**Visit note: fine stage for alignment units**

The customer supplies alignment units to builders of fibre-assembly and inspection machines. Their coarse stages bring a holder close; the machine must then find the last few micrometres by itself. They want a motorised one-axis fine positioning stage to fit between coarse stage and holder, 200 a year.

**Motion:** 80 µm under closed-loop control, steps of 10 nm, repeatability 0.1 µm, 2 mm/s. It carries 2 kg, level, and works against 10 N either way along the travel. Indoors, 10 to 30 °C, all day.

**By hand:** a fitter must be able to shift the zero at least 15 µm each way and lock it. No hand setting may damage the drive. If power fails, the load must go back towards one end unaided.

**Fit:**
- Plan 60 × 60 mm, with 1 mm free all round. Height up to 25 mm. The coarse stage allows 500 g.
- Controls may stand out 25 mm on one side, connectors 15 mm on the next.
- Below: four M4 screws on a 50 mm square, reached from above without opening the stage, since opening it would lose the calibration.
- Above: M3 holes at the corners and mid-sides of a 32 mm square, and M4 holes on the centre lines, 25 mm from the middle.

**Cabinet (theirs, fixed):** one output of −30 to 150 V at 50 mA, a 5 V supply, and digital inputs that count and time pulses; no analogue inputs. The power cable ends in an SSMA jack, the signal cable in a six-contact, size 7 push-pull plug. At 150 V, live parts must be out of a finger's reach and the metal earthed.

**Money:** they would pay about 2,400 euros, so works cost should stay under 1,000.

**Us:** a precision engineering works with machining, grinding, sheet metal, printing and assembly. Suppliers cover castings, forgings, mouldings, wire erosion, heat treatment, coatings, springs, ceramics and electronics.

# The design

## What 10 nm steps rule out

Steps this small rule out anything that sticks and slips. Three load cases matter: 2 kg level (19.6 N down), 10 N either way along the travel, and 10 K either side of 20 °C. The last two shift the table, so the drive needs more than 80 µm.

## Making 0.1 mm inside 60 mm

| Drive | At the brief's limits | Result |
|---|---|---|
| Stepper and 0.25 mm screw | 10 nm is 1/25,000 turn, against thread friction | out |
| Piezo stack, direct | 28 µm from 18 mm, so 80 µm and about 9 at each end for warmth take 63 mm | longer than the stage |
| Piezo stack and lever | 18 mm stack, lever across the stage | chosen |

The stack lies flat. Upright, with 3.8 mm of end pieces and a 5.7 mm table, it would reach 27.5 mm against 25 allowed.

The lever's arms are 4.1 and 22 mm, 5.4:1 by geometry. Stack, hinges and frame all give, so I take 3.8:1: 28 × 3.8 = 106 µm, with 1 N/µm at the table. Both are estimates to be tested. They leave 13 µm beyond each end of the 80.

At 106 µm per 180 V, 2 mm/s means 3,400 V/s. Into 1.8 µF that is 6 mA of the 50 available.

## Guide, hinges and lever in one piece

Crossed rollers bring friction back. Separate leaf springs need eight clamped ends, and each can slip. So frame, carriage, four guide leaves, lever, hinges and link are one steel body, 8 mm high.

Wire erosion would give narrow slots. The body is on the mill anyway for outline, pads and threads, so milling the slots saves an outside operation, and the cost aim decides. The price is room: slots are 2.2 mm wide.

- **Leaves:** 14 mm long, 0.35 mm thick at two necks and 1.6 mm between. At 75 µm (half travel plus zero trim) a neck turns 0.075/9 = 0.0083 rad. Over about 3.5 mm of bending length that is 210,000 × 0.35 × 0.0083 / 7 = 87 MPa at the neck's middle, and 87 × 5.9 / 4.5 = 114 MPa at its root end.
- **Payload:** a load at the table's middle falls on the front pair of leaves, about 10.5 N each with the table's own weight. 10.5 × 7 / (0.35 × 8² / 6) = 20 MPa.
- **Input hinge:** 0.6 mm thick, the most loaded. At 670 N (below) it bears 670 / 4.8 = 140 MPa, plus 210,000 × 0.6 × (0.075 / 22) / (2 × 2.1), about 100 MPa, of bending over some 2.1 mm. Yield is about 750 MPa.

## One spring for preload and zero

A stack must stay in compression. A coil spring pushes the carriage back against the lever: 55 N/mm × 1.5 mm = 82 N, so 82 × 5.4 = 440 N on the stack, or 18 MPa.

A zero knob behind the stack would move the table 2.6 µm a degree and let a hand overload the ceramic. Behind the spring, one degree of a 0.25 mm thread changes the force by 0.038 N, so the table moves 0.038 µm. Stops 0.4 mm each way allow 22 N, or 22 µm.

The leaves add 11 N at the end of travel and the load 10 N. The stack therefore sees at most (82 + 22 + 11 + 10) × 5.37 = 670 N and at least (82 − 22 − 11 − 10) × 5.4 = 210 N. It never goes slack.

The spring also returns the table when the stack discharges.

## Reading the carriage, not the stack

Strain gauges on the stack would leave lever errors outside the loop, and they need an analogue input. Instead, a 3 mm vane of the carriage stands between two electrodes, 0.25 mm from each. At about 2 pF a side, their difference changes by 2 × 2 pF / 250 µm = 16 fF/µm. One oscillator times both in turn and sends a frequency, which the cabinet can time. Drift that scales both alike cancels in (T1 − T2) / (T1 + T2).

A 3 mm pin in a 3.3 mm hole stops the carriage at 0.15 mm: past the 0.075 in use, short of the 0.25 gap.

## Twenty millimetres, bolted from above

Base 6, body 8, running gap 0.3, table 5.7: 20 mm. Body and table have 9.5 mm corner notches, so the M4 screws drop straight into the base.

A solid steel block of this size weighs 565 g, over the limit; slots, notches and pockets bring the stage to about 0.4 kg. An aluminium table would be lighter, but over 10 K it would grow 4 µm more than the steel between its two pads, 35.5 mm apart. With 2 kg on top it would hardly raise the resonance.

## Pieces

| Piece | Material | Process, and what it asks |
|---|---|---|
| Base | C45, nickel plated | milled, ground; pockets open upwards |
| Body | 42CrMo4 at 30 HRC, nickel plated | milled on a carrier that holds leaves and lever rigid; slots filled with wax, carrier milled and ground off; 1.1 mm inside radii |
| Table | C45, blackened | milled, ground; blind threads |
| Stack shoe, preload block, seat screw | 420 stainless, 50 HRC | turned or milled, hardened, ground |
| Seat disc | 420 stainless | turned |
| Barrel | phosphor bronze, nickel plated | turned; bore and fine thread in one chucking |
| Adjuster screw | 420 stainless | turned, hardened; nose ground |
| Spring plungers (2) | phosphor bronze | turned |
| Return spring | spring steel | coiled, ends ground |
| Socket block | C45, nickel plated | milled |
| Oscillator board | FR4 | etched, assembled |

At 200 a year no mould or die pays. The body's steel is bought at its hardness, so no heat treatment can warp the leaves. Stack, electrodes, connectors, resistor, pins, clip and standard screws are bought.

## Leads that never cross the joint

Both connectors sit on fixed parts. A panel jack with a plug-to-plug adapter suits the power cable. Its two PTFE leads run in a covered groove of the base to the stack; the sensor's coaxial leads have a groove of their own. The jack's shell earths the stage.

## Assembly and service

1. Press the pins into the base. Bond the electrodes into the body, lay their leads, and screw the body on from below.
2. Fit the socket block with its board, then the jack with the resistor soldered across its cups.
3. Lay in the stack with its end pieces and run up the seat screw.
4. Fit spring, plungers, barrel and adjuster. Push the stop clip on from above.
5. Set the seat screw at mid voltage and bond the disc over its slot. Fit the table, trim and lock the zero, calibrate.

With the table off, stack and spring can be reached; the stage then needs calibrating again. To change the stack, warm the disc off the seat screw, back the screw off, then warm the shoe out of the lever; bond on a new disc afterwards.

## Check against the brief

| Target | Verdict |
|---|---|
| 80 µm closed loop | By estimate it covers 10 N (10 µm) or 10 K (about 11 µm) alone; to be tested. Missed when both come together: 21 µm against 13, until the knob re-centres the range. To ask the buyer: may a fitter do that as the room warms or cools? If not, the stack must give at least (80 + 2 × 23) / 3.8 = 33 µm, since a longer one also shifts the table more, 13 µm over 10 K. It takes 18 × 33 / 28 = 21 mm, so a new layout; whether 60 mm has room for it is to be checked |
| 10 nm, 0.1 µm | to be tested |
| 2 mm/s | current met, 6 of 50 mA; closed loop missed, since the sensor switches only 100 times a second: both electrodes take 20 ms, or 40 µm of travel. The board must switch by itself, faster, and mark the electrode on a second input, as the cabinet has no output for this; the rate is to be worked out against 10 nm |
| 2 kg level | met with the load's centre over the table's middle: 20 MPa in the front leaves, 134 with their bending, of 750; off centre to be tested |
| All-day duty | to be tested; the worst hinge sees about 240 of 750 MPa |
| Zero shift 15 µm, lockable | 22 µm by calculation; to be tested with the table's stiffness |
| Hand setting can't harm the drive | the knob's stops keep the stack between 210 and 670 N, at most 27 MPa; the supplier must confirm before release that it bears this. Thread lock alone would leave the seat screw open to a screwdriver from outside, so it ends 1.3 mm inside the body, and a steel disc is bonded over its slot once it is set |
| Return without power | met by calculation: left to itself the stack would keep its charge, and the table its place, so a resistor across the jack discharges it: 470 kΩ × 1.8 µF = 0.85 s, for 0.3 mA; this also clears the unplugged pin |
| 60 × 60 plus 1 mm; height 25 | met: table moves 0.15 mm at most; 20 mm |
| 25 and 15 mm projections | met: 20.9 with the knob out, and 11.8 |
| 500 g | met, about 400 g |
| Screws, cables | screws met: M4 on a 50 mm square below, M3 on 32 mm and M4 at 25 mm above; connectors match the cables by type. The adapter's larger nut clears the mounting plane by only 0.14 mm, which 0.1 mm of play at the jack's screws and ±0.05 mm on its height can use up: the jack must be held up against the body while it is screwed on |
| Live parts covered, metal earthed | laid out so; insulation and earth path to be tested |
| Works cost | not costed, so 1,000 euros isn't shown: shop hours and suppliers' prices must be added up before release; milled slots, one small stack and plain steels serve it |

Weak spots; I accept only the last two:
- Nothing compensates the stack's expansion. Together with 10 N it causes the miss in travel above, so it stays open until the buyer answers.
- A stack 15% short of stroke leaves 90 µm, only 5 µm at each end, too little for 10 N or 10 K. Each stack must be measured on arrival and give at least (80 + 2 × 11) / 3.8 = 27 µm, against 28 nominal. The supplier must say whether he sorts so closely, and the 3.8 must be measured first: at 3.6 even 28 µm is too little.
- With 2 kg aboard the resonance falls from about 420 Hz to √(10⁶ / 2.145) / 2π = 109 Hz, which limits settling.
- The guide's centre lies 10.7 mm behind the table's middle, because the lever needs the front.

## Open points

Not yet in the model that follows:
- Self-switching board: no release without it.
- Longer stack: release waits for the buyer's answer and, if that is no, for the new layout.
- Least stroke of the stack: the series order waits for the measured 3.8 and the supplier's answer.

design.py (build123d, millimetres) builds the pieces and their assembly, and ends with product, the parts list, where each made piece names the folder of its shop programs. Its other words: bodies: what moves as one, the first standing still; joins: how the copies of a body hold; joints: a tree, each at 0 in the pose drawn; holds_by: the pair that keeps a setting, or hand, or load; stops: copies that meet at the end of a range; loops: pins that close a linkage; springs: their two ends; cables: drawn only; order: each copy with the way it comes from, and how far; show: about six seconds of the product at work; stands: false if it is held, hung or bolted down; mounted: what a wall, door or bench holds; along: threaded on before the wire is fixed; flexes: a piece that bends as the hinge; carries: the load of its use; yearly: how many are made in a year; spec: the ratings, loads, sizes and flows of such a product; drives: what moves each axis; tools: tool points with their payload; tolerances: datums, sizes and fits that matter, by piece. Part 1 of 2:

FILE: design.py
"""One-axis piezo flexure stage, 60 x 60 x 20, with a capacitive sensor whose signal is a frequency.

Frame, carriage, four guide leaves, lever, hinges and link are cut in one piece, the body. A piezo stack pushes the lever,
and the lever pulls the carriage toward +x. A coil spring pushes it back and so preloads link, lever and stack.
The knob bears on that spring alone: it sets preload and zero together. The stage is drawn at mid travel.
"""
import math

from build123d import *


# ---- Outline
SIZE = 60
HALF = SIZE / 2
HEIGHT = 20
BASE_T = 6
BODY_T = 8
BODY_TOP = BASE_T + BODY_T
TABLE_GAP = 0.3
TABLE_Z = BODY_TOP + TABLE_GAP
TABLE_T = HEIGHT - TABLE_Z
NOTCH, NOTCH_R = 9.5, 5  # key clearance over the mounting screws
TIP_R = 0.5  # upright edges beside the notches
BASE_R = 1.5
EDGE = 0.3
TABLE_EDGE = 0.4
LEAD_IN = 0.2
MOUNT_PITCH, MOUNT_D, MOUNT_BORE, MOUNT_DEEP = 50, 4.5, 8, 4.2  # ISO 4762 M4
GRID_M3, CROSS_M4 = 16, 25
M3_SINK, M4_SINK = 3.7, 4.4
TABLE_CORE_DEEP, TABLE_TAP_DEEP = 4.9, {3: 4, 4: 3.8}  # blind, so that no screw reaches what stands still
HOLLOW_DEEP, HOLLOW_R = 3.8, 2.5  # pockets under the table cut the moving mass
HOLLOW_MID, HOLLOW_STEP, HOLLOW_ALONG, HOLLOW_OUT = 12, 5, (5.5, 17.5), (20.5, 27.5)
COARSE = {1.6: 0.35, 2: 0.4, 3: 0.5, 4: 0.7}
CLEAR = {2: 2.4, 3: 3.4}
M3_BORE, M3_BORE_DEEP = 6, 3.3

# ---- Axis: 106 um open loop, 80 um closed loop; the 13 um at each end are for load (1 um/N) or warmth (1.1 um/K), and the knob trims 22 um each way
STACK_STROKE = 0.028  # from -30 to 150 V
LOADED_RATIO = 3.8  # with the give of stack, seat, hinges and frame
TRAVEL = round(STACK_STROKE * LOADED_RATIO, 3)
STIFFNESS = 1000  # N/mm at the table, along the travel
AXIS_Z = 10
BODY_MID = AXIS_Z - BASE_T
STACK_Y = -12.5
INPUT_ARM, OUTPUT_ARM = 4.1, 22  # 5.4 : 1 by geometry
PIVOT_Y = STACK_Y - INPUT_ARM
LINK_Y = PIVOT_Y + OUTPUT_ARM

# ---- Flexures: the slots are milled, and so wider than wire-cut ones
SLOT = 2.2
NECK_R = SLOT / 2
LEAF_T, LEAF_W = 0.35, 1.6  # at a leaf's two necks, and between them
LEAF_L, LEAF_NECK = 14, 5  # four leaves give 0.2 N/um
LEAF_ROOM = LEAF_W / 2 + SLOT
LEAF_X = 16.2
LINK_L, LINK_NECK = 10, 4
PIVOT_T, INPUT_T, HINGE_L = 0.5, 0.6, 3.4

# ---- Lever
LEVER_X0, LEVER_X1, LEVER_TIP_X, LEVER_TAPER_Y = 2.3, 7.8, 5.6, -7
HINGE_X = LEVER_X0 - HINGE_L / 2
ANVIL_W, ANVIL_T = 3.2, 1.2  # between the input hinge and the stack's shoe
ANVIL_X = LEVER_X0 - HINGE_L - ANVIL_T

# ---- Carriage
TABLE_SCREW_X, TABLE_SCREW_Y, TABLE_SCREW_PITCH = (-25, 10.5), 12.5, 8
TABLE_SCREWS = [(x, TABLE_SCREW_Y + side * TABLE_SCREW_PITCH / 2) for x in TABLE_SCREW_X for side in (-1, 1)]
PAD_W, PAD_IN = 5, 0.5  # two oblong pads pilot the table
PAD_L = TABLE_SCREW_PITCH + PAD_W
PAD_TOP = BODY_T + TABLE_GAP + PAD_IN
PAD_PLAY, PAD_SLOT, PAD_TAP_DEEP = 0.06, 0.4, 5.2
SPINE_Y0, SPINE_Y1 = 7.2, 14.2  # the leaves' roots
TAIL_Y0, TAIL_Y1, TAIL_CLEAR_Y = 5.7, 19.3, 23.5  # the tail runs out to the far side
ARM_X = LEAF_X - LEAF_ROOM  # the face that the spring bears on
TAB_X = 24.6  # the end that carries the stop's hole
RELIEF, RELIEF_OVER, RELIEF_R = 0.5, 1.4, 2  # in the base, under all that moves

# ---- Dowels and stop
PIN_D, PIN_L, PIN_LEAD = 3, 8, 0.5  # ISO 8734
PIN_PRESS, PIN_VENT, PIN_Z = 2.98, 2.7, 2  # each pin is pressed down to the step in its hole
PIN_SLIP, PIN_SLOT_W, PIN_SLOT_L = 3.02, 3.04, 3.8  # in the body, the first dowel has a reamed hole and the second a slot
DOWELS = [(26, 0.5), (-26, 0.5)]
STOP = (21.7, (SPINE_Y0 + SPINE_Y1) / 2)
STOP_PLAY = 0.15  # each way: past travel and zero trim, short of the sensor's gap
STOP_D = PIN_D + 2 * STOP_PLAY

# ---- Stack, its end pieces and its seat
STACK_W, STACK_L, STACK_END = 5, 18, 1
SEAT_D, SHOE_SEAT = 5.45, 0.4  # the seats of shoe and plunger are sunk through the two M6 holes
SHOE_D, SHOE_T, SHOE_FOOT_D, SHOE_FOOT_L = 7.2, 1.2, 5.4, 0.6
PRELOAD_W, PRELOAD_H, PRELOAD_T, PRELOAD_BEVEL = 6.2, 7.8, 2, 0.8
STACK_X1 = ANVIL_X + SHOE_SEAT - SHOE_FOOT_L - SHOE_T
STACK_X0 = STACK_X1 - STACK_L
TERMINAL_X = -8.6
BAY_W, BAY_X0, BAY_STEP_X = 6.4, -24.5, -11
SEAT_SCREW_L, SEAT_TIP_D, SEAT_TIP_L, CROWN_R = 5, 4.6, 1, 50  # set once, at mid voltage, until the leaves stand straight
SEAT_SLOT_W, SEAT_SLOT_DEEP = 0.8, 1.2
SEAT_DISC_D, SEAT_DISC_T = 5.3, 0.8  # passes the M6 thread and closes the slot to any screwdriver

# ---- Return spring: 82 N on the carriage put 440 N (18 MPa) on the stack; the knob adds or takes 22 N
SPRING_OD, SPRING_WIRE, SPRING_COILS = 6, 1.2, 3.5
SPRING_FREE, SPRING_FITTED = 10.3, 8.8
SPRING_RATE = 81500 * SPRING_WIRE ** 4 / (8 * (SPRING_OD - SPRING_WIRE) ** 3 * SPRING_COILS)
PLUNGER_D, PLUNGER_T, PLUNGER_PIN, PLUNGER_PIN_L = 5.3, 1.3, 3.4, 2.5  # one in each end of the spring
PLUNGER_CUP, PLUNGER_CUP_DEEP, PLUNGER_SEAT = 3.8, 0.4, 1.2
SPRING_X0 = ARM_X - PLUNGER_SEAT + PLUNGER_T
SPRING_X1 = SPRING_X0 + SPRING_FITTED
SPRING_BAY_W, CLIP_BAY_W, CLIP_BAY_L, WALL_X = 6.6, 7.6, 3, 25.3

# ---- Adjuster: 1.6 turns each way shift the zero by 22 um, with 0.05 N m at the knob
BARREL_D, BARREL_END = 9, 11
NECK_D, NECK_L = 7.4, 0.8
SPIGOT_D, SPIGOT_PITCH, SPIGOT_L = 6, 0.5, 5  # tightened with a collet spanner, on thread lock
SPIGOT_RELIEF_D, SPIGOT_RELIEF_L = 5.3, 1.5
FINE_D, FINE_PITCH, FINE_DEEP = 5, 0.25, 6.2  # steel in bronze; thread and nose run in MoS2 grease
NOSE_BORE, NOSE_D = 3.7, 3.65  # reamed and ground
NOSE_X = SPRING_X1 + PLUNGER_T - PLUNGER_CUP_DEEP
NOSE_RELIEF_D, NOSE_RELIEF_L = 3.3, 1.5
KNOB_D, KNOB_END, KNOB_EDGE = 9, 20.5, 0.6
KNOB_GAP = 0.4  # inward the knob meets the barrel, and as far outward the clip does
CLIP_GROOVE_D, CLIP_D, CLIP_T, CLIP_PLAY, CLIP_MOUTH = 2.3, 6, 0.6, 0.05, 1.94  # DIN 6799
CLIP_Z = -SPIGOT_L - KNOB_GAP - CLIP_T
FINE_L, FINE_RELIEF_D, FINE_RELIEF_L = 5.8, 4.5, 1.5
KNOB_SLOT_W, KNOB_SLOT_DEEP, KNOB_SLOT_TURN = 0.6, 1, 22
KNURL_TEETH, KNURL_DEEP, KNURL_R = 24, 0.2, 1  # a cut straight knurl
LOCK_X, LOCK_TURN = 2.6, 65
LOCK_D, LOCK_L = 2, 2.5  # the set screw in it
SLIT_Y, SLIT_W, SLIT_DEEP = -17.7, 0.4, 3  # relief between the adjuster's boss and the corner

# ---- Sensor: a vane of the carriage stands between two like electrodes, 2 pF each; their difference is 16 fF/um
VANE_X, VANE_T, VANE_Y1 = -3, 3, 26.2
SENSOR_GAP = 0.25
ELECTRODE_W, ELECTRODE_H, ELECTRODE_T, ELECTRODE_Y = 9, 7.4, 2, 21.3
SENSOR_SLOT = SENSOR_GAP + ELECTRODE_T
SENSOR_HALF = VANE_T / 2 + SENSOR_SLOT

# ---- Socket block, socket and board
RECESS_X0, RECESS_X1, RECESS_Z, RECESS_R = -18.5, 4.3, 1.5, 2
RECESS_Y, BODY_RECESS_Y = -20.5, -21.6  # the base has room for the plugs too
BLOCK_PLAY = 0.15
BLOCK_X0, BLOCK_X1 = RECESS_X0 + BLOCK_PLAY, RECESS_X1 - BLOCK_PLAY
BLOCK_H, BLOCK_D = 12.1, 5.6  # depth
PANEL_T, BLOCK_LEDGE_X = 2, -5.4  # thin round the socket, with room for the nut's spanner
BLOCK_SCREWS = [(-3.6, -27), (1.4, -27)]
BLOCK_TAP_DEEP = 4.4
SINK_D, SINK_UNDER = 4.48, 0.1  # ISO 10642 M2
SOCKET_X, SOCKET_Z = -12.7, 7.6  # HR10A-7R size, M8 x 0.5 shank
SOCKET_THREAD, SOCKET_PITCH, SOCKET_SHANK = 8, 0.5, 4.6
SOCKET_FLAT, SOCKET_PLAY = 3.5, 0.05  # from the axis to the shank's flat; a side in the D hole
NUT_AF, NUT_T = 10, 2
SOCKET_FLANGE_D, SOCKET_FLANGE_T = 10.2, 1
SOCKET_SHELL_D, SOCKET_BORE, SOCKET_OUT = 8, 7, 6.4
SOCKET_INSERT_D, SOCKET_PIN_R, SOCKET_PIN_D, SOCKET_PIN_L = 5.2, 1.7, 0.5, 7.2
KEYWAY_W, KEYWAY_DEEP = 2, 0.8
BOARD_X0, BOARD_X1, BOARD_Z0, BOARD_Z1, BOARD_T, BOARD_R = -18, 3.8, 2, 13.3, 0.8, 1
BOARD_Y = -HALF + BLOCK_D
BOARD_SCREW = (1.2, 10.7)  # the socket's six pins hold the other end
BOARD_HOLE, BOARD_PIN_HOLE = 2.2, 0.7
BOARD_TAP_DEEP = 3.8
SENSOR_JACKS, JACK_Z, PLUG_H = (-6.6, 1.3), 4.7, 1.5  # U.FL; the lead leaves that far above the board
PLUG_Y = BOARD_Y + BOARD_T + PLUG_H

# ---- Drive connector
COAX_X, COAX_Z = 12.7, 3.7  # SSMA jack with a two-hole flange; the coupling nut turns clear of the bench
COAX_FLANGE_W, COAX_FLANGE_H, COAX_FLANGE_T, COAX_SCREW_PITCH = 12.7, 4.4, 1.6, 8.6
COAX_NOTCH_W = 13.2
COAX_THREAD, COAX_PITCH, COAX_JACK_L = 4.8, 0.7, 6  # 10-36 UNS
COAX_NECK_D, COAX_NECK_L = 4.2, 1
COAX_SCREW, COAX_SCREW_HOLE = 1.6, 1.8
ADAPTER_START, ADAPTER_L = 3, 8.8
ADAPTER_NUTS = [(6.35, 0, 5.2), (5.7, 5.4, 8.2)]  # across flats, from, to
ADAPTER_D, ADAPTER_BORE, ADAPTER_BORE_DEEP = 5.6, 4.2, 3
COAX_TAIL_D, COAX_TAIL_L, COAX_CUP_D, COAX_CUP_L = 3.4, 1.5, 0.9, 3
COAX_CUP_PITCH, COAX_TAP_DEEP = 1.2, 3.2
RESISTOR_L, RESISTOR_W, RESISTOR_T = 2, 1.25, 0.5  # 0805 chip under the two cups; it discharges the stack
COAX_SEAT_Y = -HALF + COAX_FLANGE_T

# ---- Cable ways and fixings of the body
LEAD_WAY_W, LEAD_WELL_Y, LEAD_WELL_Z = 4.4, -19, 1.4
GROOVE_W, GROOVE_Z, GROOVE_R, LEAD_Z = 2.4, 3.4, 3, 4
GROOVE_X, GROOVE_Y = -13.7, 6.5
WELL_R, SENSOR_WELL_Y, STACK_WELL_X = 1.7, (10, 20), (-11.2, -4)
SENSOR_LEAD_D, SENSOR_LEAD_Y, STACK_LEAD_D = 0.8, 18, 0.6
BODY_SCREWS = [(-23, -4.5), (-8, -3.5), (23, -4.5), (18.5, -20), (-10, 25.5), (9, 25.5)]

UP = (Align.CENTER, Align.CENTER, Align.MIN)
DOWN = (Align.CENTER, Align.CENTER, Align.MAX)


def outline(corners):
    """A face from its corners (x, y) or (x, y, radius), given anticlockwise."""
    with BuildSketch() as sketch:
        Polygon(*[c[:2] for c in corners], align=None)
        for x, y, r in (c for c in corners if len(c) == 3):
            fillet(sketch.vertices().sort_by_distance((x, y, 0))[0], r)
    return sketch.sketch


def oblong(x0, x1, y0, y1, r=0):
    return outline([(x, y, r) if r else (x, y) for x, y in ((x0, y0), (x1, y0), (x1, y1), (x0, y1))])


def channel(corners, width, radius):
    """The track of a cutter of that width along the given points, round at both ends."""
    with BuildSketch() as sketch:
        with BuildLine():
            FilletPolyline(*corners, radius=radius)
            offset(amount=width / 2)
        make_face()
    return sketch.sketch


def slots(*corners):
    """Slots that run from each point of their middle line to the next."""
    with BuildSketch() as sketch:
        for start, end in zip(corners, corners[1:]):
            SlotCenterPoint((Vector(start) + Vector(end)) / 2, end, SLOT)
    return sketch.sketch


def notched_square():
    """The plan of body and table."""
    side = HALF - NOTCH
    corner = [Vector(side, -HALF), Vector(side, -side), Vector(HALF, -side)]
    turned = [(p.rotate(Axis.Z, 90 * k), r) for k in range(4) for p, r in zip(corner, (TIP_R, NOTCH_R, TIP_R))]
    return outline([(p.X, p.Y, r) for p, r in turned])


def bore(at, way, d, depth):
    """Cuts a hole from a point along a direction."""
    with Locations(Plane(origin=at, z_dir=way)):
        Cylinder(d / 2, depth, align=UP, mode=Mode.SUBTRACT)


def blind_thread(at, way, d, depth, pitch=None):
    """Cuts a tapped hole, its core two pitches deeper, and the drill's point."""
    pitch = pitch or COARSE[d]
    core, end = d - pitch, depth + 2 * pitch
    bore(at, way, d, depth)
    bore(at, way, core, end)
    with Locations(Plane(origin=at, z_dir=way).offset(end)):
        Cone(core / 2, 0, point(core), align=UP, mode=Mode.SUBTRACT)


def point(d):
    """The height of a 140 degree drill's point."""
    return d / 2 * math.tan(math.radians(20))


def sink(at, way, d):
    """Cuts a 90 degree cone of that mouth."""
    with Locations(Plane(origin=at, z_dir=way)):
        Cone(d / 2, 0, d / 2, align=UP, mode=Mode.SUBTRACT)


# ---------------------------------------------------------------- Base
def base_plan():
    half = COAX_NOTCH_W / 2
    return outline([(-HALF, -HALF, BASE_R), (COAX_X - half, -HALF), (COAX_X - half, COAX_SEAT_Y), (COAX_X + half, COAX_SEAT_Y),
                    (COAX_X + half, -HALF), (HALF, -HALF, BASE_R), (HALF, HALF, BASE_R), (-HALF, HALF, BASE_R)])


MOUNTS = [(sx * MOUNT_PITCH / 2, sy * MOUNT_PITCH / 2) for sx in (-1, 1) for sy in (-1, 1)]
COAX_SCREWS = [COAX_X + side * COAX_SCREW_PITCH / 2 for side in (-1, 1)]


def base_relief():
    """Under spine, leaves, vane, lever and arm"""
    over, r = RELIEF_OVER, RELIEF_R
    with BuildSketch() as sketch:
        add(oblong(-HALF - 5, TAB_X + over, LINK_Y - LEAF_W / 2 - over, TAIL_Y1 + RELIEF, r))
        with Locations([(side * LEAF_X, (SPINE_Y0 + SPINE_Y1) / 2) for side in (-1, 1)]):
            RectangleRounded(LEAF_W + 2 * over, SPINE_Y1 - SPINE_Y0 + 2 * LEAF_L, r)
        add(oblong(VANE_X - VANE_T / 2 - over, VANE_X + VANE_T / 2 + over, SPINE_Y1, VANE_Y1 + over, r))
        add(oblong(ANVIL_X - over, LEAF_X, PIVOT_Y - LEAF_W / 2 - over, SPINE_Y1, r))
    return sketch.sketch


def recess(back):
    """The room of socket block and board."""
    return outline([(RECESS_X0, -HALF - 5), (RECESS_X1, -HALF - 5), (RECESS_X1, back, RECESS_R), (RECESS_X0, back, RECESS_R)])


def jack_well():
    return oblong(COAX_X - LEAD_WAY_W / 2, COAX_X + LEAD_WAY_W / 2, -HALF - 5, LEAD_WELL_Y, WELL_R)


def lead_wells():
    """Where the leads rise to the electrodes and to the stack"""
    return [oblong(VANE_X - SENSOR_HALF, VANE_X + SENSOR_HALF, *SENSOR_WELL_Y, WELL_R), oblong(*STACK_WELL_X, STACK_Y - BAY_W / 2, STACK_Y + BAY_W / 2, WELL_R)]


def lead_grooves():
    """The sensor's leads pass round the stack's, and nowhere cross them"""
    x = COAX_X - COAX_CUP_PITCH / 2
    return [channel([(VANE_X, SENSOR_LEAD_Y), (VANE_X, GROOVE_Y), (GROOVE_X, GROOVE_Y), (GROOVE_X, PLUG_Y), (SENSOR_JACKS[0], PLUG_Y)], GROOVE_W, GROOVE_R),
            channel([(x, LEAD_WELL_Y - GROOVE_W), (x, STACK_Y), (TERMINAL_X, STACK_Y)], GROOVE_W, GROOVE_R)]


def make_base():
    with BuildPart() as base:
        extrude(base_plan(), BASE_T)
        rim = [e for e in base.edges().filter_by(Plane.XY) if e.center().Y > COAX_SEAT_Y + 0.1 or abs(e.center().X - COAX_X) > COAX_NOTCH_W / 2 + 0.1]
        chamfer([e for e in rim if e.center().Z > 1], EDGE)
        for plan, floor in ((base_relief(), BASE_T - RELIEF), (recess(RECESS_Y), RECESS_Z), (jack_well(), LEAD_WELL_Z), *[(way, GROOVE_Z) for way in lead_wells() + lead_grooves()]):
            extrude(Pos(Z=floor) * plan, BASE_T - floor, dir=(0, 0, 1), mode=Mode.SUBTRACT)
        with Locations([(x, y, BASE_T) for x, y in MOUNTS]):
            CounterBoreHole(MOUNT_D / 2, MOUNT_BORE / 2, MOUNT_DEEP)
        for x, y in MOUNTS:
            sink((x, y, BASE_T), (0, 0, -1), MOUNT_BORE + 2 * LEAD_IN)
        for x, y in BODY_SCREWS:
            bore((x, y, 0), (0, 0, 1), CLEAR[3], BASE_T)
            bore((x, y, 0), (0, 0, 1), M3_BORE, M3_BORE_DEEP)
        for x, y in BLOCK_SCREWS:
            bore((x, y, 0), (0, 0, 1), CLEAR[2], RECESS_Z)
            sink((x, y, 0), (0, 0, 1), SINK_D + 2 * SINK_UNDER)
        for (x, y), top in ((DOWELS[0], BASE_T), (DOWELS[1], BASE_T), (STOP, BASE_T - RELIEF)):
            bore((x, y, 0), (0, 0, 1), PIN_VENT, BASE_T)
            bore((x, y, PIN_Z), (0, 0, 1), PIN_PRESS, BASE_T)
            sink((x, y, top), (0, 0, -1), PIN_PRESS + 2 * EDGE)
        for x in COAX_SCREWS:
            blind_thread((x, COAX_SEAT_Y, COAX_Z), (0, 1, 0), COAX_SCREW, COAX_TAP_DEEP)
    return base.part


# ---------------------------------------------------------------- Body
def leaf_slots(length, neck):
    """The two slots that leave a leaf standing along x, thin at both ends"""
    with BuildSketch() as sketch:
        add(oblong(neck / 2, length - neck / 2, LEAF_W / 2, LEAF_ROOM))
        for x in (0, length - neck):
            add(oblong(x, x + neck, LEAF_T / 2, LEAF_ROOM, NECK_R))
        mirror(about=Plane.XZ)
    return sketch.sketch


def stack_bay():
    """Narrow along the stack, wider round its terminals and shoe"""
    wide = INPUT_ARM - PIVOT_T / 2
    return [oblong(BAY_X0, ANVIL_X, STACK_Y - BAY_W / 2, STACK_Y + BAY_W / 2, NECK_R), oblong(BAY_STEP_X, ANVIL_X, STACK_Y - wide, STACK_Y + wide, NECK_R)]


def spring_bay():
    """With room for the clip at the wall"""
    return [oblong(ARM_X, WALL_X, STACK_Y - SPRING_BAY_W / 2, STACK_Y + SPRING_BAY_W / 2, NECK_R),
            oblong(WALL_X - CLIP_BAY_L, WALL_X, STACK_Y - CLIP_BAY_W / 2, STACK_Y + CLIP_BAY_W / 2, NECK_R)]


def body_slots():
    """All that parts carriage, leaves, link and lever from the frame"""
    h, wide = SLOT / 2, INPUT_ARM - PIVOT_T / 2
    inner, outer = LEAF_X - LEAF_ROOM + h, LEAF_X + LEAF_ROOM - h
    above, below, heel, toe = LINK_Y + LEAF_ROOM - h, LINK_Y - LEAF_ROOM + h, PIVOT_Y - LEAF_ROOM + h, STACK_Y - SPRING_BAY_W / 2 - h
    with BuildSketch() as sketch:
        # Four guide leaves in opposed pairs, and the link
        for x in (-LEAF_X, LEAF_X):
            for y in (SPINE_Y0 - LEAF_L, SPINE_Y1):
                add(Pos(x, y) * Rot(Z=90) * leaf_slots(LEAF_L, LEAF_NECK))
        add(Pos(LEVER_X0 - LINK_L, LINK_Y) * leaf_slots(LINK_L, LINK_NECK))
        # Tail, and the tab for the stop
        add(slots((-HALF - 4, TAIL_Y0 - h), (-outer, TAIL_Y0 - h)))
        add(oblong(-HALF - 5, -outer, TAIL_Y1, TAIL_CLEAR_Y))
        add(slots((outer, SPINE_Y1 + h), (TAB_X + h, SPINE_Y1 + h), (TAB_X + h, SPINE_Y0 - h), (outer, SPINE_Y0 - h)))
        # Spine, vane and the pad beside it
        for side in (-1, 1):
            add(oblong(*sorted((VANE_X + side * VANE_T / 2, VANE_X + side * SENSOR_HALF)), SPINE_Y1, VANE_Y1 + SLOT, h))
        left, right = VANE_X - SENSOR_HALF + h, VANE_X + SENSOR_HALF - h
        add(slots((left, VANE_Y1 + h), (right, VANE_Y1 + h)))
        add(slots((-inner, SPINE_Y1 + h), (left, SPINE_Y1 + h)))
        add(slots((right, SPINE_Y1 + h), (LEVER_TIP_X + h, SPINE_Y1 + h), (LEVER_TIP_X + h, TAIL_Y1 + h), (inner, TAIL_Y1 + h)))
        # Lever, and the carriage's arm beside it
        add(slots((-inner, below), (LEVER_X0 - h, below), (LEVER_X0 - h, STACK_Y + wide - h)))
        add(slots((HINGE_X, above), (LEVER_TIP_X + h, above), (LEVER_X1 + h, LEVER_TAPER_Y), (LEVER_X1 + h, heel), (HINGE_X, heel)))
        add(slots((LEVER_X1 + h, toe), (inner, toe), (inner, 0)))
        # Pivot, input hinge and anvil
        add(oblong(LEVER_X0 - HINGE_L, LEVER_X0, heel - h, PIVOT_Y - PIVOT_T / 2, NECK_R))
        for side in (-1, 1):
            add(oblong(LEVER_X0 - HINGE_L, LEVER_X0, *sorted((STACK_Y + side * INPUT_T / 2, STACK_Y + side * wide)), NECK_R))
            add(oblong(ANVIL_X - SLOT, HINGE_X, *sorted((STACK_Y + side * ANVIL_W / 2, STACK_Y + side * wide))))
        add(stack_bay() + spring_bay())
    return sketch.sketch


def pad_plan(x, wider=0, longer=0):
    with BuildSketch() as sketch:
        with Locations((x, TABLE_SCREW_Y)):
            RectangleRounded(PAD_W + wider, PAD_L + longer, PAD_W / 2 - 0.1)
    return sketch.sketch


def dowel_slot():
    with BuildSketch() as sketch:
        with Locations(DOWELS[1]):
            SlotOverall(PIN_SLOT_L, PIN_SLOT_W)
    return sketch.sketch


def make_body():
    with BuildPart() as body:
        extrude(notched_square(), BODY_T)
        chamfer(body.edges().group_by(Axis.Z)[-1], EDGE)
        for x in TABLE_SCREW_X:
            extrude(Pos(Z=BODY_T) * pad_plan(x), PAD_TOP - BODY_T)
        chamfer(body.edges().group_by(Axis.Z)[-1], LEAD_IN)
        for plan in (recess(BODY_RECESS_Y), body_slots(), dowel_slot()):
            extrude(plan, BODY_T, dir=(0, 0, 1), mode=Mode.SUBTRACT)
        chamfer(body.edges().group_by(Axis.Z)[0].sort_by_distance((*DOWELS[1], 0))[:4], EDGE)
        with Locations((HALF, SLIT_Y, 0)):
            Box(2 * SLIT_DEEP, SLIT_W, BODY_T, align=UP, mode=Mode.SUBTRACT)
        for x, y in TABLE_SCREWS:
            blind_thread((x, y, PAD_TOP), (0, 0, -1), 3, PAD_TAP_DEEP)
        for x, y in BODY_SCREWS:
            bore((x, y, 0), (0, 0, 1), 3, BODY_T)
        for (x, y), d in ((DOWELS[0], PIN_SLIP), (STOP, STOP_D)):
            bore((x, y, 0), (0, 0, 1), d, BODY_T)
            sink((x, y, 0), (0, 0, 1), d + 2 * EDGE)
        bore((HALF, STACK_Y, BODY_MID), (-1, 0, 0), SPIGOT_D, HALF - WALL_X + 1)
        bore((-HALF, STACK_Y, BODY_MID), (1, 0, 0), SPIGOT_D, HALF + BAY_X0 + 1)
        bore((ARM_X, STACK_Y, BODY_MID), (-1, 0, 0), SEAT_D, PLUNGER_SEAT)
        bore((ANVIL_X, STACK_Y, BODY_MID), (1, 0, 0), SEAT_D, SHOE_SEAT)
    return body.part


# ---------------------------------------------------------------- Table
TABLE_M3 = [(i * GRID_M3, j * GRID_M3) for i in (-1, 0, 1) for j in (-1, 0, 1) if i or j]
TABLE_M4 = [(CROSS_M4, 0), (0, CROSS_M4), (-CROSS_M4, 0), (0, -CROSS_M4)]


def pad_pockets():
    """The first pocket locates the table, the second only clocks it"""
    return [pad_plan(x, wider, PAD_PLAY) for x, wider in zip(TABLE_SCREW_X, (PAD_PLAY, PAD_SLOT))]


def table_hollows():
    """One pocket in the middle and two along each edge, except over the carriage's tail"""
    a, b, r = HOLLOW_MID, HOLLOW_STEP, HOLLOW_R
    middle = outline([(-a, -a, r), (a, -a, r), (a, b - 1, r), (b, b - 1, 1), (b, a, r), (-a, a, r)])
    pair = [oblong(*HOLLOW_ALONG, *HOLLOW_OUT, r), oblong(-HOLLOW_ALONG[1], -HOLLOW_ALONG[0], *HOLLOW_OUT, r)]
    return [middle] + [Rot(Z=90 * k) * plan for k in range(4) for i, plan in enumerate(pair) if (k, i) != (1, 0)]


def make_table():
    with BuildPart() as table:
        extrude(notched_square(), TABLE_T)
        chamfer(table.edges().group_by(Axis.Z)[-1], TABLE_EDGE)
        for plan in pad_pockets():
            extrude(plan, PAD_IN, mode=Mode.SUBTRACT)
        for plan in table_hollows():
            extrude(plan, HOLLOW_DEEP, mode=Mode.SUBTRACT)
        for d, mouth, places in ((3, M3_SINK, TABLE_M3), (4, M4_SINK, TABLE_M4)):
            with Locations([(x, y, TABLE_T) for x, y in places]):
                Hole((d - COARSE[d]) / 2, TABLE_CORE_DEEP)
                CounterSinkHole(d / 2, mouth / 2, TABLE_TAP_DEEP[d], counter_sink_angle=90)
        with Locations([(x, y, TABLE_T) for x, y in TABLE_SCREWS]):
            CounterBoreHole(CLEAR[3] / 2, M3_BORE / 2, M3_BORE_DEEP)
            CounterSinkHole(CLEAR[3] / 2, M3_BORE / 2 + LEAD_IN, counter_sink_angle=90)
    return table.part


# ---------------------------------------------------------------- Turned pieces
def turned(profile):
    """A piece revolved about z from (radius, z) corners."""
    with BuildPart() as piece:
        with BuildSketch(Plane.XZ):
            Polygon(*profile, align=None)
        revolve(axis=Axis.Z)
    return piece.part


def make_stack_shoe():
    """The ground face lies on z = 0; the foot sits in the lever's anvil"""
    r, foot, top = SHOE_D / 2, SHOE_FOOT_D / 2, SHOE_T + SHOE_FOOT_L
    return turned([(0, 0), (r, 0), (r, SHOE_T), (foot, SHOE_T), (foot, top - LEAD_IN), (foot - LEAD_IN, top), (0, top)])


def make_preload_block():
    """The stack's face lies on z = 0; the seat screw's crown touches the other in one spot, and so can't twist the stack"""
    with BuildPart() as block:
        Box(PRELOAD_H, PRELOAD_W, PRELOAD_T, align=UP)
        chamfer(block.edges().group_by(Axis.Z)[-1], PRELOAD_BEVEL)
    return block.part


CROWN_H = CROWN_R - math.sqrt(CROWN_R ** 2 - (SEAT_TIP_D / 2) ** 2)


def make_seat_screw():
    """M6 x 0.5; the crown's top lies at the origin and the slot at -z"""
    r, tip = SPIGOT_D / 2, SEAT_TIP_D / 2
    with BuildPart() as screw:
        with BuildSketch(Plane.XZ):
            with BuildLine():
                Polyline((tip, -CROWN_H), (tip, -SEAT_TIP_L), (r - EDGE, -SEAT_TIP_L), (r, -SEAT_TIP_L - EDGE), (r, EDGE - SEAT_SCREW_L),
                         (r - EDGE, -SEAT_SCREW_L), (0, -SEAT_SCREW_L), (0, 0))
                TangentArc((0, 0), (tip, -CROWN_H), tangent=(1, 0))
            make_face()
        revolve(axis=Axis.Z)
        with Locations((0, 0, -SEAT_SCREW_L)):
            Box(SEAT_SLOT_W, SPIGOT_D, SEAT_SLOT_DEEP, align=UP, mode=Mode.SUBTRACT)
    return screw.part


def make_seat_disc():
    """Bonded to the seat screw's slotted end at z = 0"""
    r = SEAT_DISC_D / 2
    return turned([(0, 0), (r, 0), (r, SEAT_DISC_T - LEAD_IN), (r - LEAD_IN, SEAT_DISC_T), (0, SEAT_DISC_T)])


def make_spring_plunger():
    """The spring bears on z = 0; the back sits in the carriage's arm, or takes the adjuster's nose in its cup"""
    r, pin, cup = PLUNGER_D / 2, PLUNGER_PIN / 2, PLUNGER_CUP / 2
    return turned([(0, PLUNGER_CUP_DEEP - PLUNGER_T), (cup, PLUNGER_CUP_DEEP - PLUNGER_T), (cup, -PLUNGER_T), (r - LEAD_IN, -PLUNGER_T), (r, LEAD_IN - PLUNGER_T),
                   (r, 0), (pin, 0), (pin, PLUNGER_PIN_L - EDGE), (pin - EDGE, PLUNGER_PIN_L), (0, PLUNGER_PIN_L)])


def make_return_spring():
    with BuildPart() as spring:
        with BuildSketch():
            Circle(SPRING_OD / 2)
            Circle(SPRING_OD / 2 - SPRING_WIRE, mode=Mode.SUBTRACT)
        extrude(amount=SPRING_FITTED)
    return spring.part


def make_barrel():
    """The neck bears on the body at z = 0."""
    r, spigot, relief = BARREL_D / 2, SPIGOT_D / 2, SPIGOT_RELIEF_D / 2
    with BuildPart() as barrel:
        add(turned([(0, -SPIGOT_L), (spigot - EDGE, -SPIGOT_L), (spigot, EDGE - SPIGOT_L), (spigot, -SPIGOT_RELIEF_L), (relief, -SPIGOT_RELIEF_L), (relief, 0),
                    (NECK_D / 2, 0), (NECK_D / 2, NECK_L), (r - EDGE, NECK_L), (r, NECK_L + EDGE), (r, BARREL_END - EDGE), (r - EDGE, BARREL_END), (0, BARREL_END)]))
        bore((0, 0, -SPIGOT_L), (0, 0, 1), NOSE_BORE, SPIGOT_L + BARREL_END)
        blind_thread((0, 0, BARREL_END), (0, 0, -1), FINE_D, FINE_DEEP, FINE_PITCH)
        bore((0, 0, LOCK_X), (0, 1, 0), LOCK_D, r)
    return barrel.part


KNOB_Z = BARREL_END + KNOB_GAP
NOSE_Z = NOSE_X - HALF
KNURL_CENTRES = KNOB_D / 2 - KNURL_DEEP + KNURL_R


def make_adjuster_screw():
    """Measured like the barrel, from the body's face."""
    r, nose, groove, fine, relief = KNOB_D / 2, NOSE_D / 2, CLIP_GROOVE_D / 2, FINE_D / 2, FINE_RELIEF_D / 2
    start = KNOB_Z - FINE_L
    with BuildPart() as screw:
        add(turned([(0, NOSE_Z), (nose - LEAD_IN, NOSE_Z), (nose, NOSE_Z + LEAD_IN), (nose, CLIP_Z), (groove, CLIP_Z),
                    (groove, CLIP_Z + CLIP_T + CLIP_PLAY), (nose, CLIP_Z + CLIP_T + CLIP_PLAY), (nose, start - NOSE_RELIEF_L),
                    (NOSE_RELIEF_D / 2, start - NOSE_RELIEF_L), (NOSE_RELIEF_D / 2, start), (fine - EDGE, start), (fine, start + EDGE),
                    (fine, KNOB_Z - FINE_RELIEF_L), (relief, KNOB_Z - FINE_RELIEF_L), (relief, KNOB_Z), (r - EDGE, KNOB_Z), (r, KNOB_Z + EDGE),
                    (r, KNOB_END - KNOB_EDGE), (r - KNOB_EDGE, KNOB_END), (0, KNOB_END)]))
        with BuildSketch(Plane.XY.offset(KNOB_Z)), PolarLocations(KNURL_CENTRES, KNURL_TEETH):
            Circle(KNURL_R)
        extrude(amount=KNOB_END - KNOB_Z, mode=Mode.SUBTRACT)
        with Locations((0, 0, KNOB_END)):
            Box(KNOB_SLOT_W, 2 * KNOB_D, KNOB_SLOT_DEEP, align=DOWN, mode=Mode.SUBTRACT)
    return screw.part


# ---------------------------------------------------------------- Socket block and board
def block_relief():
    """The room of the socket's nut, open on three sides; drawn in x and z"""
    return oblong(BLOCK_X0 - 5, BLOCK_LEDGE_X, RECESS_Z - 5, BODY_TOP + 5, 4)


def socket_hole():
    """The D hole that clocks the socket; drawn in x and z"""
    with BuildSketch() as sketch:
        with Locations((SOCKET_X, SOCKET_Z)):
            Circle(SOCKET_THREAD / 2 + SOCKET_PLAY)
        with Locations((SOCKET_X, SOCKET_Z - SOCKET_FLAT - SOCKET_PLAY)):
            Rectangle(SOCKET_THREAD, 1, align=(Align.CENTER, Align.MAX), mode=Mode.SUBTRACT)
        fillet(sketch.vertices().group_by(Axis.Y)[0], 1)
    return sketch.sketch


def make_socket_block():
    """Its face lies on y = 0; x and z are the stage's."""
    with BuildPart() as block:
        with Locations((BLOCK_X0, 0, RECESS_Z)):
            Box(BLOCK_X1 - BLOCK_X0, BLOCK_D, BLOCK_H, align=Align.MIN)
        chamfer(block.edges().group_by(Axis.Y)[0], EDGE)
        extrude(Plane.XZ.offset(-BLOCK_D) * block_relief(), BLOCK_D - PANEL_T, mode=Mode.SUBTRACT)
        extrude(Plane.XZ * socket_hole(), -PANEL_T, mode=Mode.SUBTRACT)
        with Locations((SOCKET_X, 0, SOCKET_Z)):  # the notch above the socket
            Box(KEYWAY_W, 2 * KEYWAY_DEEP, BLOCK_H, align=UP, mode=Mode.SUBTRACT)
        for x, y in BLOCK_SCREWS:
            blind_thread((x, y + HALF, RECESS_Z), (0, 0, 1), 2, BLOCK_TAP_DEEP)
        blind_thread((BOARD_SCREW[0], BLOCK_D, BOARD_SCREW[1]), (0, -1, 0), 2, BOARD_TAP_DEEP)
    return block.part


def on_board(x, z):
    """A place of the stage in the board's own x and y: seen from its parts' side, about the socket."""
    return SOCKET_X - x, z - SOCKET_Z


def make_oscillator_board():
    (x1, y0), (x0, y1) = on_board(BOARD_X0, BOARD_Z0), on_board(BOARD_X1, BOARD_Z1)
    with BuildPart() as board:
        with BuildSketch():
            add(oblong(x0, x1, y0, y1, BOARD_R))
            with Locations(on_board(*BOARD_SCREW)):
                Circle(BOARD_HOLE / 2, mode=Mode.SUBTRACT)
            with PolarLocations(SOCKET_PIN_R, 6):
                Circle(BOARD_PIN_HOLE / 2, mode=Mode.SUBTRACT)
        extrude(amount=BOARD_T)
    return board.part


# ---------------------------------------------------------------- Bought pieces
def make_socket_shell():
    """The flange bears on z = 0, the mouth points to +z."""
    r, flange, shank = SOCKET_SHELL_D / 2, SOCKET_FLANGE_D / 2, SOCKET_THREAD / 2
    with BuildPart() as shell:
        add(turned([(SOCKET_INSERT_D / 2, -SOCKET_SHANK), (shank, -SOCKET_SHANK), (shank, 0), (flange, 0), (flange, SOCKET_FLANGE_T - EDGE), (flange - EDGE, SOCKET_FLANGE_T),
                    (r, SOCKET_FLANGE_T), (r, SOCKET_OUT - 0.15), (r - 0.15, SOCKET_OUT), (SOCKET_BORE / 2, SOCKET_OUT), (SOCKET_BORE / 2, SOCKET_FLANGE_T), (SOCKET_INSERT_D / 2, SOCKET_FLANGE_T)]))
        with Locations((0, -SOCKET_FLAT, 0)):
            Box(SOCKET_THREAD, 1, SOCKET_SHANK, align=(Align.CENTER, Align.MAX, Align.MAX), mode=Mode.SUBTRACT)
        with Locations((0, 0, 2.2)), PolarLocations(r, 2):  # seats of the plug's latches
            Box(0.7, 1.5, 2, align=UP, mode=Mode.SUBTRACT)
        with Locations((0, 0, SOCKET_FLANGE_T)), PolarLocations(SOCKET_BORE / 2, 3, start_angle=100):  # keys
            Box(0.9, 0.7, SOCKET_OUT - SOCKET_FLANGE_T - EDGE, align=UP)
    return shell.part


def make_socket_insert():
    with BuildPart() as insert:
        with Locations((0, 0, -SOCKET_SHANK)):
            Cylinder(SOCKET_INSERT_D / 2, SOCKET_SHANK + SOCKET_OUT - LEAD_IN, align=UP)
        with PolarLocations(SOCKET_PIN_R, 6):
            Cylinder(SOCKET_PIN_D / 2, SOCKET_PIN_L, align=DOWN)
        with Locations((0, 0, SOCKET_OUT)), PolarLocations(SOCKET_PIN_R, 6):
            Cylinder(0.45, 4, align=DOWN, mode=Mode.SUBTRACT)
    return insert.part


def make_drive_jack():
    """The flange's back lies on z = 0, the thread points to +z."""
    with BuildPart() as jack:
        with BuildSketch():
            RectangleRounded(COAX_FLANGE_W, COAX_FLANGE_H, EDGE)
            with GridLocations(COAX_SCREW_PITCH, 1, 2, 1):
                Circle(COAX_SCREW_HOLE / 2, mode=Mode.SUBTRACT)
        extrude(amount=COAX_FLANGE_T)
        with Locations((0, 0, COAX_FLANGE_T)):
            Cylinder(COAX_NECK_D / 2, COAX_NECK_L, align=UP)
        with Locations((0, 0, COAX_FLANGE_T + COAX_NECK_L)):
            Cylinder(COAX_THREAD / 2, COAX_JACK_L - COAX_NECK_L, align=UP)
        Cylinder(COAX_TAIL_D / 2, COAX_TAIL_L, align=DOWN)
        with Locations((0, 0), (-COAX_CUP_PITCH, 0)):  # solder cups of pin and shell
            Cylinder(COAX_CUP_D / 2, COAX_CUP_L, align=DOWN)
    return jack.part


def make_discharge_resistor():
    """Its terminals meet the jack's cups at z = 0."""
    with BuildPart() as resistor:
        Box(RESISTOR_L, RESISTOR_W, RESISTOR_T, align=DOWN)
    return resistor.part


def hexagon_nut(across, z0, z1):
    """A hexagon with its corners turned off at both ends."""
    with BuildPart() as nut:
        with BuildSketch(Plane.XY.offset(z0)):
            RegularPolygon(across / 2, 6, major_radius=False)
        extrude(amount=z1 - z0)
        r, corner = 0.49 * across, 0.56 * across
        add(turned([(0, z0), (r, z0), (corner, z0 + EDGE), (corner, z1 - EDGE), (r, z1), (0, z1)]), mode=Mode.INTERSECT)
    return nut.part


def make_socket_nut():
    with BuildPart() as nut:
        add(hexagon_nut(NUT_AF, 0, NUT_T))
        bore((0, 0, 0), (0, 0, 1), SOCKET_THREAD, NUT_T)
    return nut.part


def make_coaxial_adapter():
    """Plug to plug, with a coupling nut at each end."""
    with BuildPart() as adapter:
        Cylinder(ADAPTER_D / 2, ADAPTER_L, align=UP)
        for nut in ADAPTER_NUTS:
            add(hexagon_nut(*nut))
        bore((0, 0, 0), (0, 0, 1), COAX_THREAD, COAX_JACK_L - ADAPTER_START)
        bore((0, 0, ADAPTER_L), (0, 0, -1), ADAPTER_BORE, ADAPTER_BORE_DEEP)
        sink((0, 0, ADAPTER_L), (0, 0, -1), COAX_THREAD)
        with Locations((0, 0, ADAPTER_L - ADAPTER_BORE_DEEP)):
            Cylinder(0.25, 1.5, align=UP)
    return adapter.part


def make_piezo_stack():
    """From the fixed end at z = 0, with a terminal on each side."""
    with BuildPart() as stack:
        Box(STACK_W, STACK_W, STACK_L - STACK_END, align=UP)
        with Locations((0, 0, TERMINAL_X - STACK_X0)):
            Box(1.5, STACK_W + 0.6, 3)
    return stack.part


def make_piezo_stack_end():
    with BuildPart() as end:
        Box(STACK_W, STACK_W, STACK_END, align=UP)
    return end.part


def make_electrode():
    """Its back lies on z = 0; only its face is plated, and the lead leaves its lower edge"""
    with BuildPart() as electrode:
        Box(ELECTRODE_W, ELECTRODE_H, ELECTRODE_T, align=UP)
    return electrode.part


def make_clip():
    """DIN 6799, open toward +x"""
    with BuildPart() as clip:
        with BuildSketch():
            Circle(CLIP_D / 2)
            Circle(CLIP_GROOVE_D / 2, mode=Mode.SUBTRACT)
            Rectangle(CLIP_D, CLIP_MOUTH, align=(Align.MIN, Align.CENTER), mode=Mode.SUBTRACT)
        extrude(amount=CLIP_T)
    return clip.part


def make_pin():
    r, lead = PIN_D / 2, PIN_LEAD * math.tan(math.radians(15))
    return turned([(0, 0), (r - lead, 0), (r, PIN_LEAD), (r, PIN_L - LEAD_IN), (r - LEAD_IN, PIN_L), (0, PIN_L)])


def shank(d, length):
    lead = 0.6 * COARSE[d]
    return [(0, -length), (d / 2 - lead, -length), (d / 2, lead - length)]


def hexagon_socket(top, key, depth):
    with BuildSketch(Plane.XY.offset(top)) as socket:
        RegularPolygon(key / 2, 6, major_radius=False)
    return extrude(socket.sketch, -depth, mode=Mode.PRIVATE)


def make_cap_screw(length):
    """ISO 4762 M3"""
    d, head, key = 3, 5.5, 2.5
    with BuildPart() as screw:
        add(turned(shank(d, length) + [(d / 2, 0), (head / 2, 0), (head / 2, 0.9 * d), (head / 2 - 0.1 * d, d), (0, d)]))
        add(hexagon_socket(d, key, 0.55 * d), mode=Mode.SUBTRACT)
    return screw.part


def make_pan_screw(d, length):
    """ISO 7045"""
    high = 0.8 * d
    with BuildPart() as screw:
        add(turned(shank(d, length) + [(d / 2, 0), (d, 0), (d, high), (0, high)]))
        fillet(screw.edges().group_by(Axis.Z)[-1], 0.4 * d)
        with Locations((0, 0, high)), PolarLocations(0, 2, angular_range=180):
            Box(d, 0.22 * d, 0.6 * high, align=DOWN, mode=Mode.SUBTRACT)
    return screw.part


def make_countersunk_screw(length):
    """ISO 10642 M2, its top on z = 0"""
    with BuildPart() as screw:
        add(turned(shank(2, length) + [(1, 1 - SINK_D / 2), (SINK_D / 2, 0), (0, 0)]))
        add(hexagon_socket(0, 1.3, 0.9), mode=Mode.SUBTRACT)
    return screw.part


def make_lock_screw():
    """ISO 4026 M2"""
    with BuildPart() as screw:
        add(turned(shank(LOCK_D, LOCK_L) + [(LOCK_D / 2, 0), (0, 0)]))
        add(hexagon_socket(0, 0.9, 0.8), mode=Mode.SUBTRACT)
    return screw.part


# ---------------------------------------------------------------- Places
PX, NX, PY, NY, PZ, NZ = (1, 0, 0), (-1, 0, 0), (0, 1, 0), (0, -1, 0), (0, 0, 1), (0, 0, -1)


def facing(at, way):
    """A place whose z points the given level way, with its y upright."""
    return Plane(origin=at, x_dir=Vector(PZ).cross(Vector(way)), z_dir=way).location


def along_x(x, way=PX):
    """A place on the line of stack, spring and adjuster."""
    return Pos(x, STACK_Y, AXIS_Z) * Rot(0, 90 * way[0], 0)

SOCKET_AT = facing((SOCKET_X, -HALF, SOCKET_Z), NY)
BARREL_AT = along_x(HALF) * Rot(Z=LOCK_TURN)
LOCK_WAY = (0, math.cos(math.radians(LOCK_TURN)), math.sin(math.radians(LOCK_TURN)))
FLIP = Rot(180, 0, 0)

if __name__ == "__main__":
    pin, electrode, body_screw, table_screw = make_pin(), make_electrode(), make_cap_screw(8), make_cap_screw(6)
    jack_screw, block_screw, plunger = make_pan_screw(COAX_SCREW, 4), make_countersunk_screw(5), make_spring_plunger()
    assembly = Compound(children=[
        Location() * make_base(),  # Base-1
        Pos(Z=BASE_T) * make_body(),  # Body-1
        Pos(Z=TABLE_Z) * make_table(),  # Table-1
        along_x(STACK_X0) * make_piezo_stack(),  # Piezo stack-1
        along_x(STACK_X1 - STACK_END) * make_piezo_stack_end(),  # Piezo stack end-1
        along_x(STACK_X1) * make_stack_shoe(),  # Stack shoe-1
        along_x(STACK_X0, NX) * make_preload_block(),  # Preload block-1
        along_x(STACK_X0 - PRELOAD_T) * make_seat_screw(),  # Seat screw, thread lock-1
        along_x(STACK_X0 - PRELOAD_T - SEAT_SCREW_L, NX) * make_seat_disc(),  # Seat disc-1
        BARREL_AT * make_barrel(),  # Barrel-1
        along_x(HALF) * Rot(Z=KNOB_SLOT_TURN) * make_adjuster_screw(),  # Adjuster screw-1
        along_x(HALF + CLIP_Z) * make_clip(),  # Stop clip-1
        BARREL_AT * Pos(0, NOSE_D / 2 + LOCK_L, LOCK_X) * Rot(-90, 0, 0) * make_lock_screw(),  # Lock screw-1
        along_x(SPRING_X0) * make_return_spring(),  # Return spring-1
        along_x(SPRING_X1, NX) * plunger,  # Spring plunger-1
        along_x(SPRING_X0) * plunger,  # Spring plunger-2
        *[facing((VANE_X + side * SENSOR_HALF, ELECTRODE_Y, AXIS_Z), (-side, 0, 0)) * electrode for side in (-1, 1)],  # Sensor electrode
        Pos(Y=-HALF) * make_socket_block(),  # Socket block-1
        SOCKET_AT * make_socket_shell(),  # Sensor socket-1
        SOCKET_AT * make_socket_insert(),  # Sensor socket insert-1
        facing((SOCKET_X, PANEL_T - HALF, SOCKET_Z), PY) * Rot(Z=30) * make_socket_nut(),  # Socket nut-1
        facing((SOCKET_X, BOARD_Y, SOCKET_Z), PY) * make_oscillator_board(),  # Oscillator board-1
        facing((BOARD_SCREW[0], BOARD_Y + BOARD_T, BOARD_SCREW[1]), PY) * make_pan_screw(2, 4),  # Board screw-1
        *[Pos(x, y, SINK_UNDER) * FLIP * block_screw for x, y in BLOCK_SCREWS],  # Block screw
        facing((COAX_X, COAX_SEAT_Y, COAX_Z), NY) * make_drive_jack(),  # Drive jack-1
        Pos(COAX_X - COAX_CUP_PITCH / 2, COAX_SEAT_Y + (COAX_TAIL_L + COAX_CUP_L) / 2, COAX_Z - COAX_CUP_D / 2) * make_discharge_resistor(),  # Discharge resistor-1
        *[facing((x, -HALF, COAX_Z), NY) * jack_screw for x in COAX_SCREWS],  # Jack screw
        facing((COAX_X, -HALF - ADAPTER_START, COAX_Z), NY) * make_coaxial_adapter(),  # Coaxial adapter-1
        *[Pos(x, y, PIN_Z) * pin for x, y in DOWELS],  # Dowel
        Pos(*STOP, PIN_Z) * pin,  # Stop pin-1
        *[Pos(x, y, M3_BORE_DEEP) * FLIP * body_screw for x, y in BODY_SCREWS],  # Body screw
        *[Pos(x, y, HEIGHT - M3_BORE_DEEP) * table_screw for x, y in TABLE_SCREWS],  # Table screw, thread lock
    ])


def copies(name, *numbers):
    return [f"{name}-{n}" for n in numbers]


def put(names, way, travel):
    return {"put": [names] if isinstance(names, str) else names, "from": way, "travel": travel}


def made(material, finish, folder, **more):
    return {"folder": folder, "material": material, "finish": finish, **more}


def thread(male, d, pitch, start, end):
    return {"male": male, "d": d, "pitch": pitch, "from": start, "to": end}


def lead(d, finish, way):
    return {"d": d, "finish": finish, "through": [["frame", at, heading] for at, heading in way]}


def stack_lead(side, finish):
    """From a cup of the jack to the terminal on that side of the stack."""
    apart, middle, r = side * COAX_CUP_PITCH / 2, COAX_X - COAX_CUP_PITCH / 2, GROOVE_R
    x, y, terminal = middle + apart, STACK_Y + apart, STACK_Y + side * (STACK_W / 2 + STACK_LEAD_D)
    return lead(STACK_LEAD_D, finish, [
        ((x, COAX_SEAT_Y + COAX_CUP_L, COAX_Z), PY), ((x, STACK_Y - r, LEAD_Z), PY), ((middle - r, y, LEAD_Z), NX), ((STACK_WELL_X[1], y, LEAD_Z), NX),
        ((TERMINAL_X + 1, terminal - side * 0.8, BASE_T - 0.4), (-0.6, side * 0.45, 0.65)), ((TERMINAL_X, terminal, AXIS_Z - 1.5), PZ), ((TERMINAL_X, terminal, AXIS_Z), PZ)])


def sensor_lead(side, finish):
    """From the lower edge of the electrode on that side of the vane to its jack; the far jack's lead passes under the near plug."""
    x, apart, r, y = VANE_X + side * (SENSOR_HALF - ELECTRODE_T / 2), side * 0.45, GROOVE_R, PLUG_Y
    near, far = SENSOR_JACKS
    way = [((x, SENSOR_LEAD_Y, AXIS_Z - ELECTRODE_H / 2), NZ), ((x, SENSOR_LEAD_Y - 2.4, LEAD_Z), NY), ((VANE_X + apart, GROOVE_Y + r, LEAD_Z), NY),
           ((VANE_X - r, GROOVE_Y - apart, LEAD_Z), NX), ((GROOVE_X + r, GROOVE_Y - apart, LEAD_Z), NX), ((GROOVE_X + apart, GROOVE_Y - r, LEAD_Z), NY),
           ((GROOVE_X + apart, y + r, JACK_Z if side > 0 else LEAD_Z), NY)]
    if side > 0:
        return lead(SENSOR_LEAD_D, finish, way + [((GROOVE_X + r, y, JACK_Z), PX), ((near, y, JACK_Z), PX)])
    return lead(SENSOR_LEAD_D, finish, way + [((GROOVE_X + r, y, GROOVE_Z), (1, 0, -0.3)), ((near, y, BOARD_Z0 + 0.6), PX), ((far, y, JACK_Z), (1, 0, 0.4))])


STACK = "multilayer piezo stack actuator 5 x 5 x 18, -30 to 150 V, 28 um, 1.8 uF, with leads"
SOCKET = "push-pull circular socket, size 7, 6 contacts, 2 A, board pins"
PIN = {"bought": "hardened dowel pin 3 m6 x 8, steel, ISO 8734", "material": "hardened steel, 60 HRC", "finish": "ground steel", "grams": 0.44}
PLATED = "satin nickel"
ZERO_TURN = 360 * KNOB_GAP / FINE_PITCH  # degrees of the knob, each way, to its stops
ZERO_SHIFT = SPRING_RATE * KNOB_GAP / STIFFNESS
SWING = math.degrees(STOP_PLAY / OUTPUT_ARM)
PIN_ZONE, SLOT_BAND = 0.04, 0.02  # where the stop stands to the dowels, and the walls of the sensor's and the dowel's slots

product = {
    "name": "Piezo flexure positioning stage, 60 mm, one axis",
    "yearly": 200,
    "pieces": {
        "Base": made("steel C45", PLATED, "base"),
        "Body": made("alloy steel 42CrMo4", PLATED, "body", threads=[  # as sold, 30 HRC
            thread(False, SPIGOT_D, SPIGOT_PITCH, [face, STACK_Y, BODY_MID], [wall, STACK_Y, BODY_MID]) for face, wall in ((HALF, WALL_X), (-HALF, BAY_X0))]),
        "Table": made("steel C45", "#74564f blackened steel", "table"),
        "Stack shoe": made("stainless steel 420", "ground steel", "stack_shoe"),
        "Preload block": made("stainless steel 420", "ground steel", "preload_block"),
        "Seat screw, thread lock": made("stainless steel 420", "stainless steel", "seat_screw", threads=[thread(True, SPIGOT_D, SPIGOT_PITCH, [0, 0, -SEAT_TIP_L], [0, 0, -SEAT_SCREW_L])]),
        "Seat disc": made("stainless steel 420", "stainless steel", "seat_disc"),
        "Barrel": made("phosphor bronze", "nickel", "barrel", threads=[
            thread(True, SPIGOT_D, SPIGOT_PITCH, [0, 0, -SPIGOT_L], [0, 0, -SPIGOT_RELIEF_L]), thread(False, FINE_D, FINE_PITCH, [0, 0, BARREL_END], [0, 0, BARREL_END - FINE_DEEP])]),
        "Adjuster screw": made("stainless steel 420", "stainless steel", "adjuster_screw", threads=[thread(True, FINE_D, FINE_PITCH, [0, 0, KNOB_Z - FINE_L], [0, 0, KNOB_Z - FINE_RELIEF_L])]),
        "Return spring": made("spring steel", "blackened steel", "return_spring"),
        "Spring plunger": made("phosphor bronze", "bronze", "spring_plunger"),
        "Socket block": made("steel C45", PLATED, "socket_block"),
        "Oscillator board": made("FR4", "green", "oscillator_board"),
        "Piezo stack": {"bought": STACK, "material": "PZT ceramic", "finish": "#2f7d57 paint", "grams": 3.4},
        "Piezo stack end": {"bought": STACK, "material": "PZT ceramic", "finish": "#d8d2c0 plastic", "grams": 0.2},
        # The shop can't metallise ceramic: a thick-film house makes the electrode to the drawing
        "Sensor electrode": {"bought": "capacitive position sensor electrode 9 x 7.4 x 2, gold on alumina, with 75 mm of 0.8 coaxial lead and U.FL plug", "material": "alumina", "finish": "gold", "grams": 0.7},
        "Sensor socket": {"bought": SOCKET, "material": "brass", "finish": "nickel", "grams": 2.5, "threads": [thread(True, SOCKET_THREAD, SOCKET_PITCH, [0, 0, 0], [0, 0, -SOCKET_SHANK])]},
        "Sensor socket insert": {"bought": SOCKET, "material": "PBT", "finish": "#46444c plastic", "grams": 0.6},
        "Socket nut": {"bought": "thin panel nut M8x0.5, hexagon 10, 2 thick, brass", "material": "brass", "finish": "nickel", "grams": 0.6,
                       "threads": [thread(False, SOCKET_THREAD, SOCKET_PITCH, [0, 0, 0], [0, 0, NUT_T])]},
        "Drive jack": {"bought": "coaxial connector, SSMA jack, two-hole flange, solder cups, 250 V", "material": "brass", "finish": "gold", "grams": 1.6,
                       "threads": [thread(True, COAX_THREAD, COAX_PITCH, [0, 0, COAX_FLANGE_T + COAX_NECK_L], [0, 0, COAX_FLANGE_T + COAX_JACK_L])]},
        "Discharge resistor": {"bought": "thick-film chip resistor 0805, 470 kOhm, high-voltage type, 400 V", "material": "alumina", "finish": "black plastic", "grams": 0.01},
        "Coaxial adapter": {"bought": "coaxial adapter, SSMA plug to plug, 250 V", "material": "brass", "finish": "gold", "grams": 1.5,
                            "threads": [thread(False, COAX_THREAD, COAX_PITCH, [0, 0, 0], [0, 0, COAX_JACK_L - ADAPTER_START])]},
        "Stop clip": {"bought": "DIN6799 2.3"},
        "Dowel": PIN,
        "Stop pin": PIN,
        "Body screw": {"bought": "ISO4762 M3x8"},
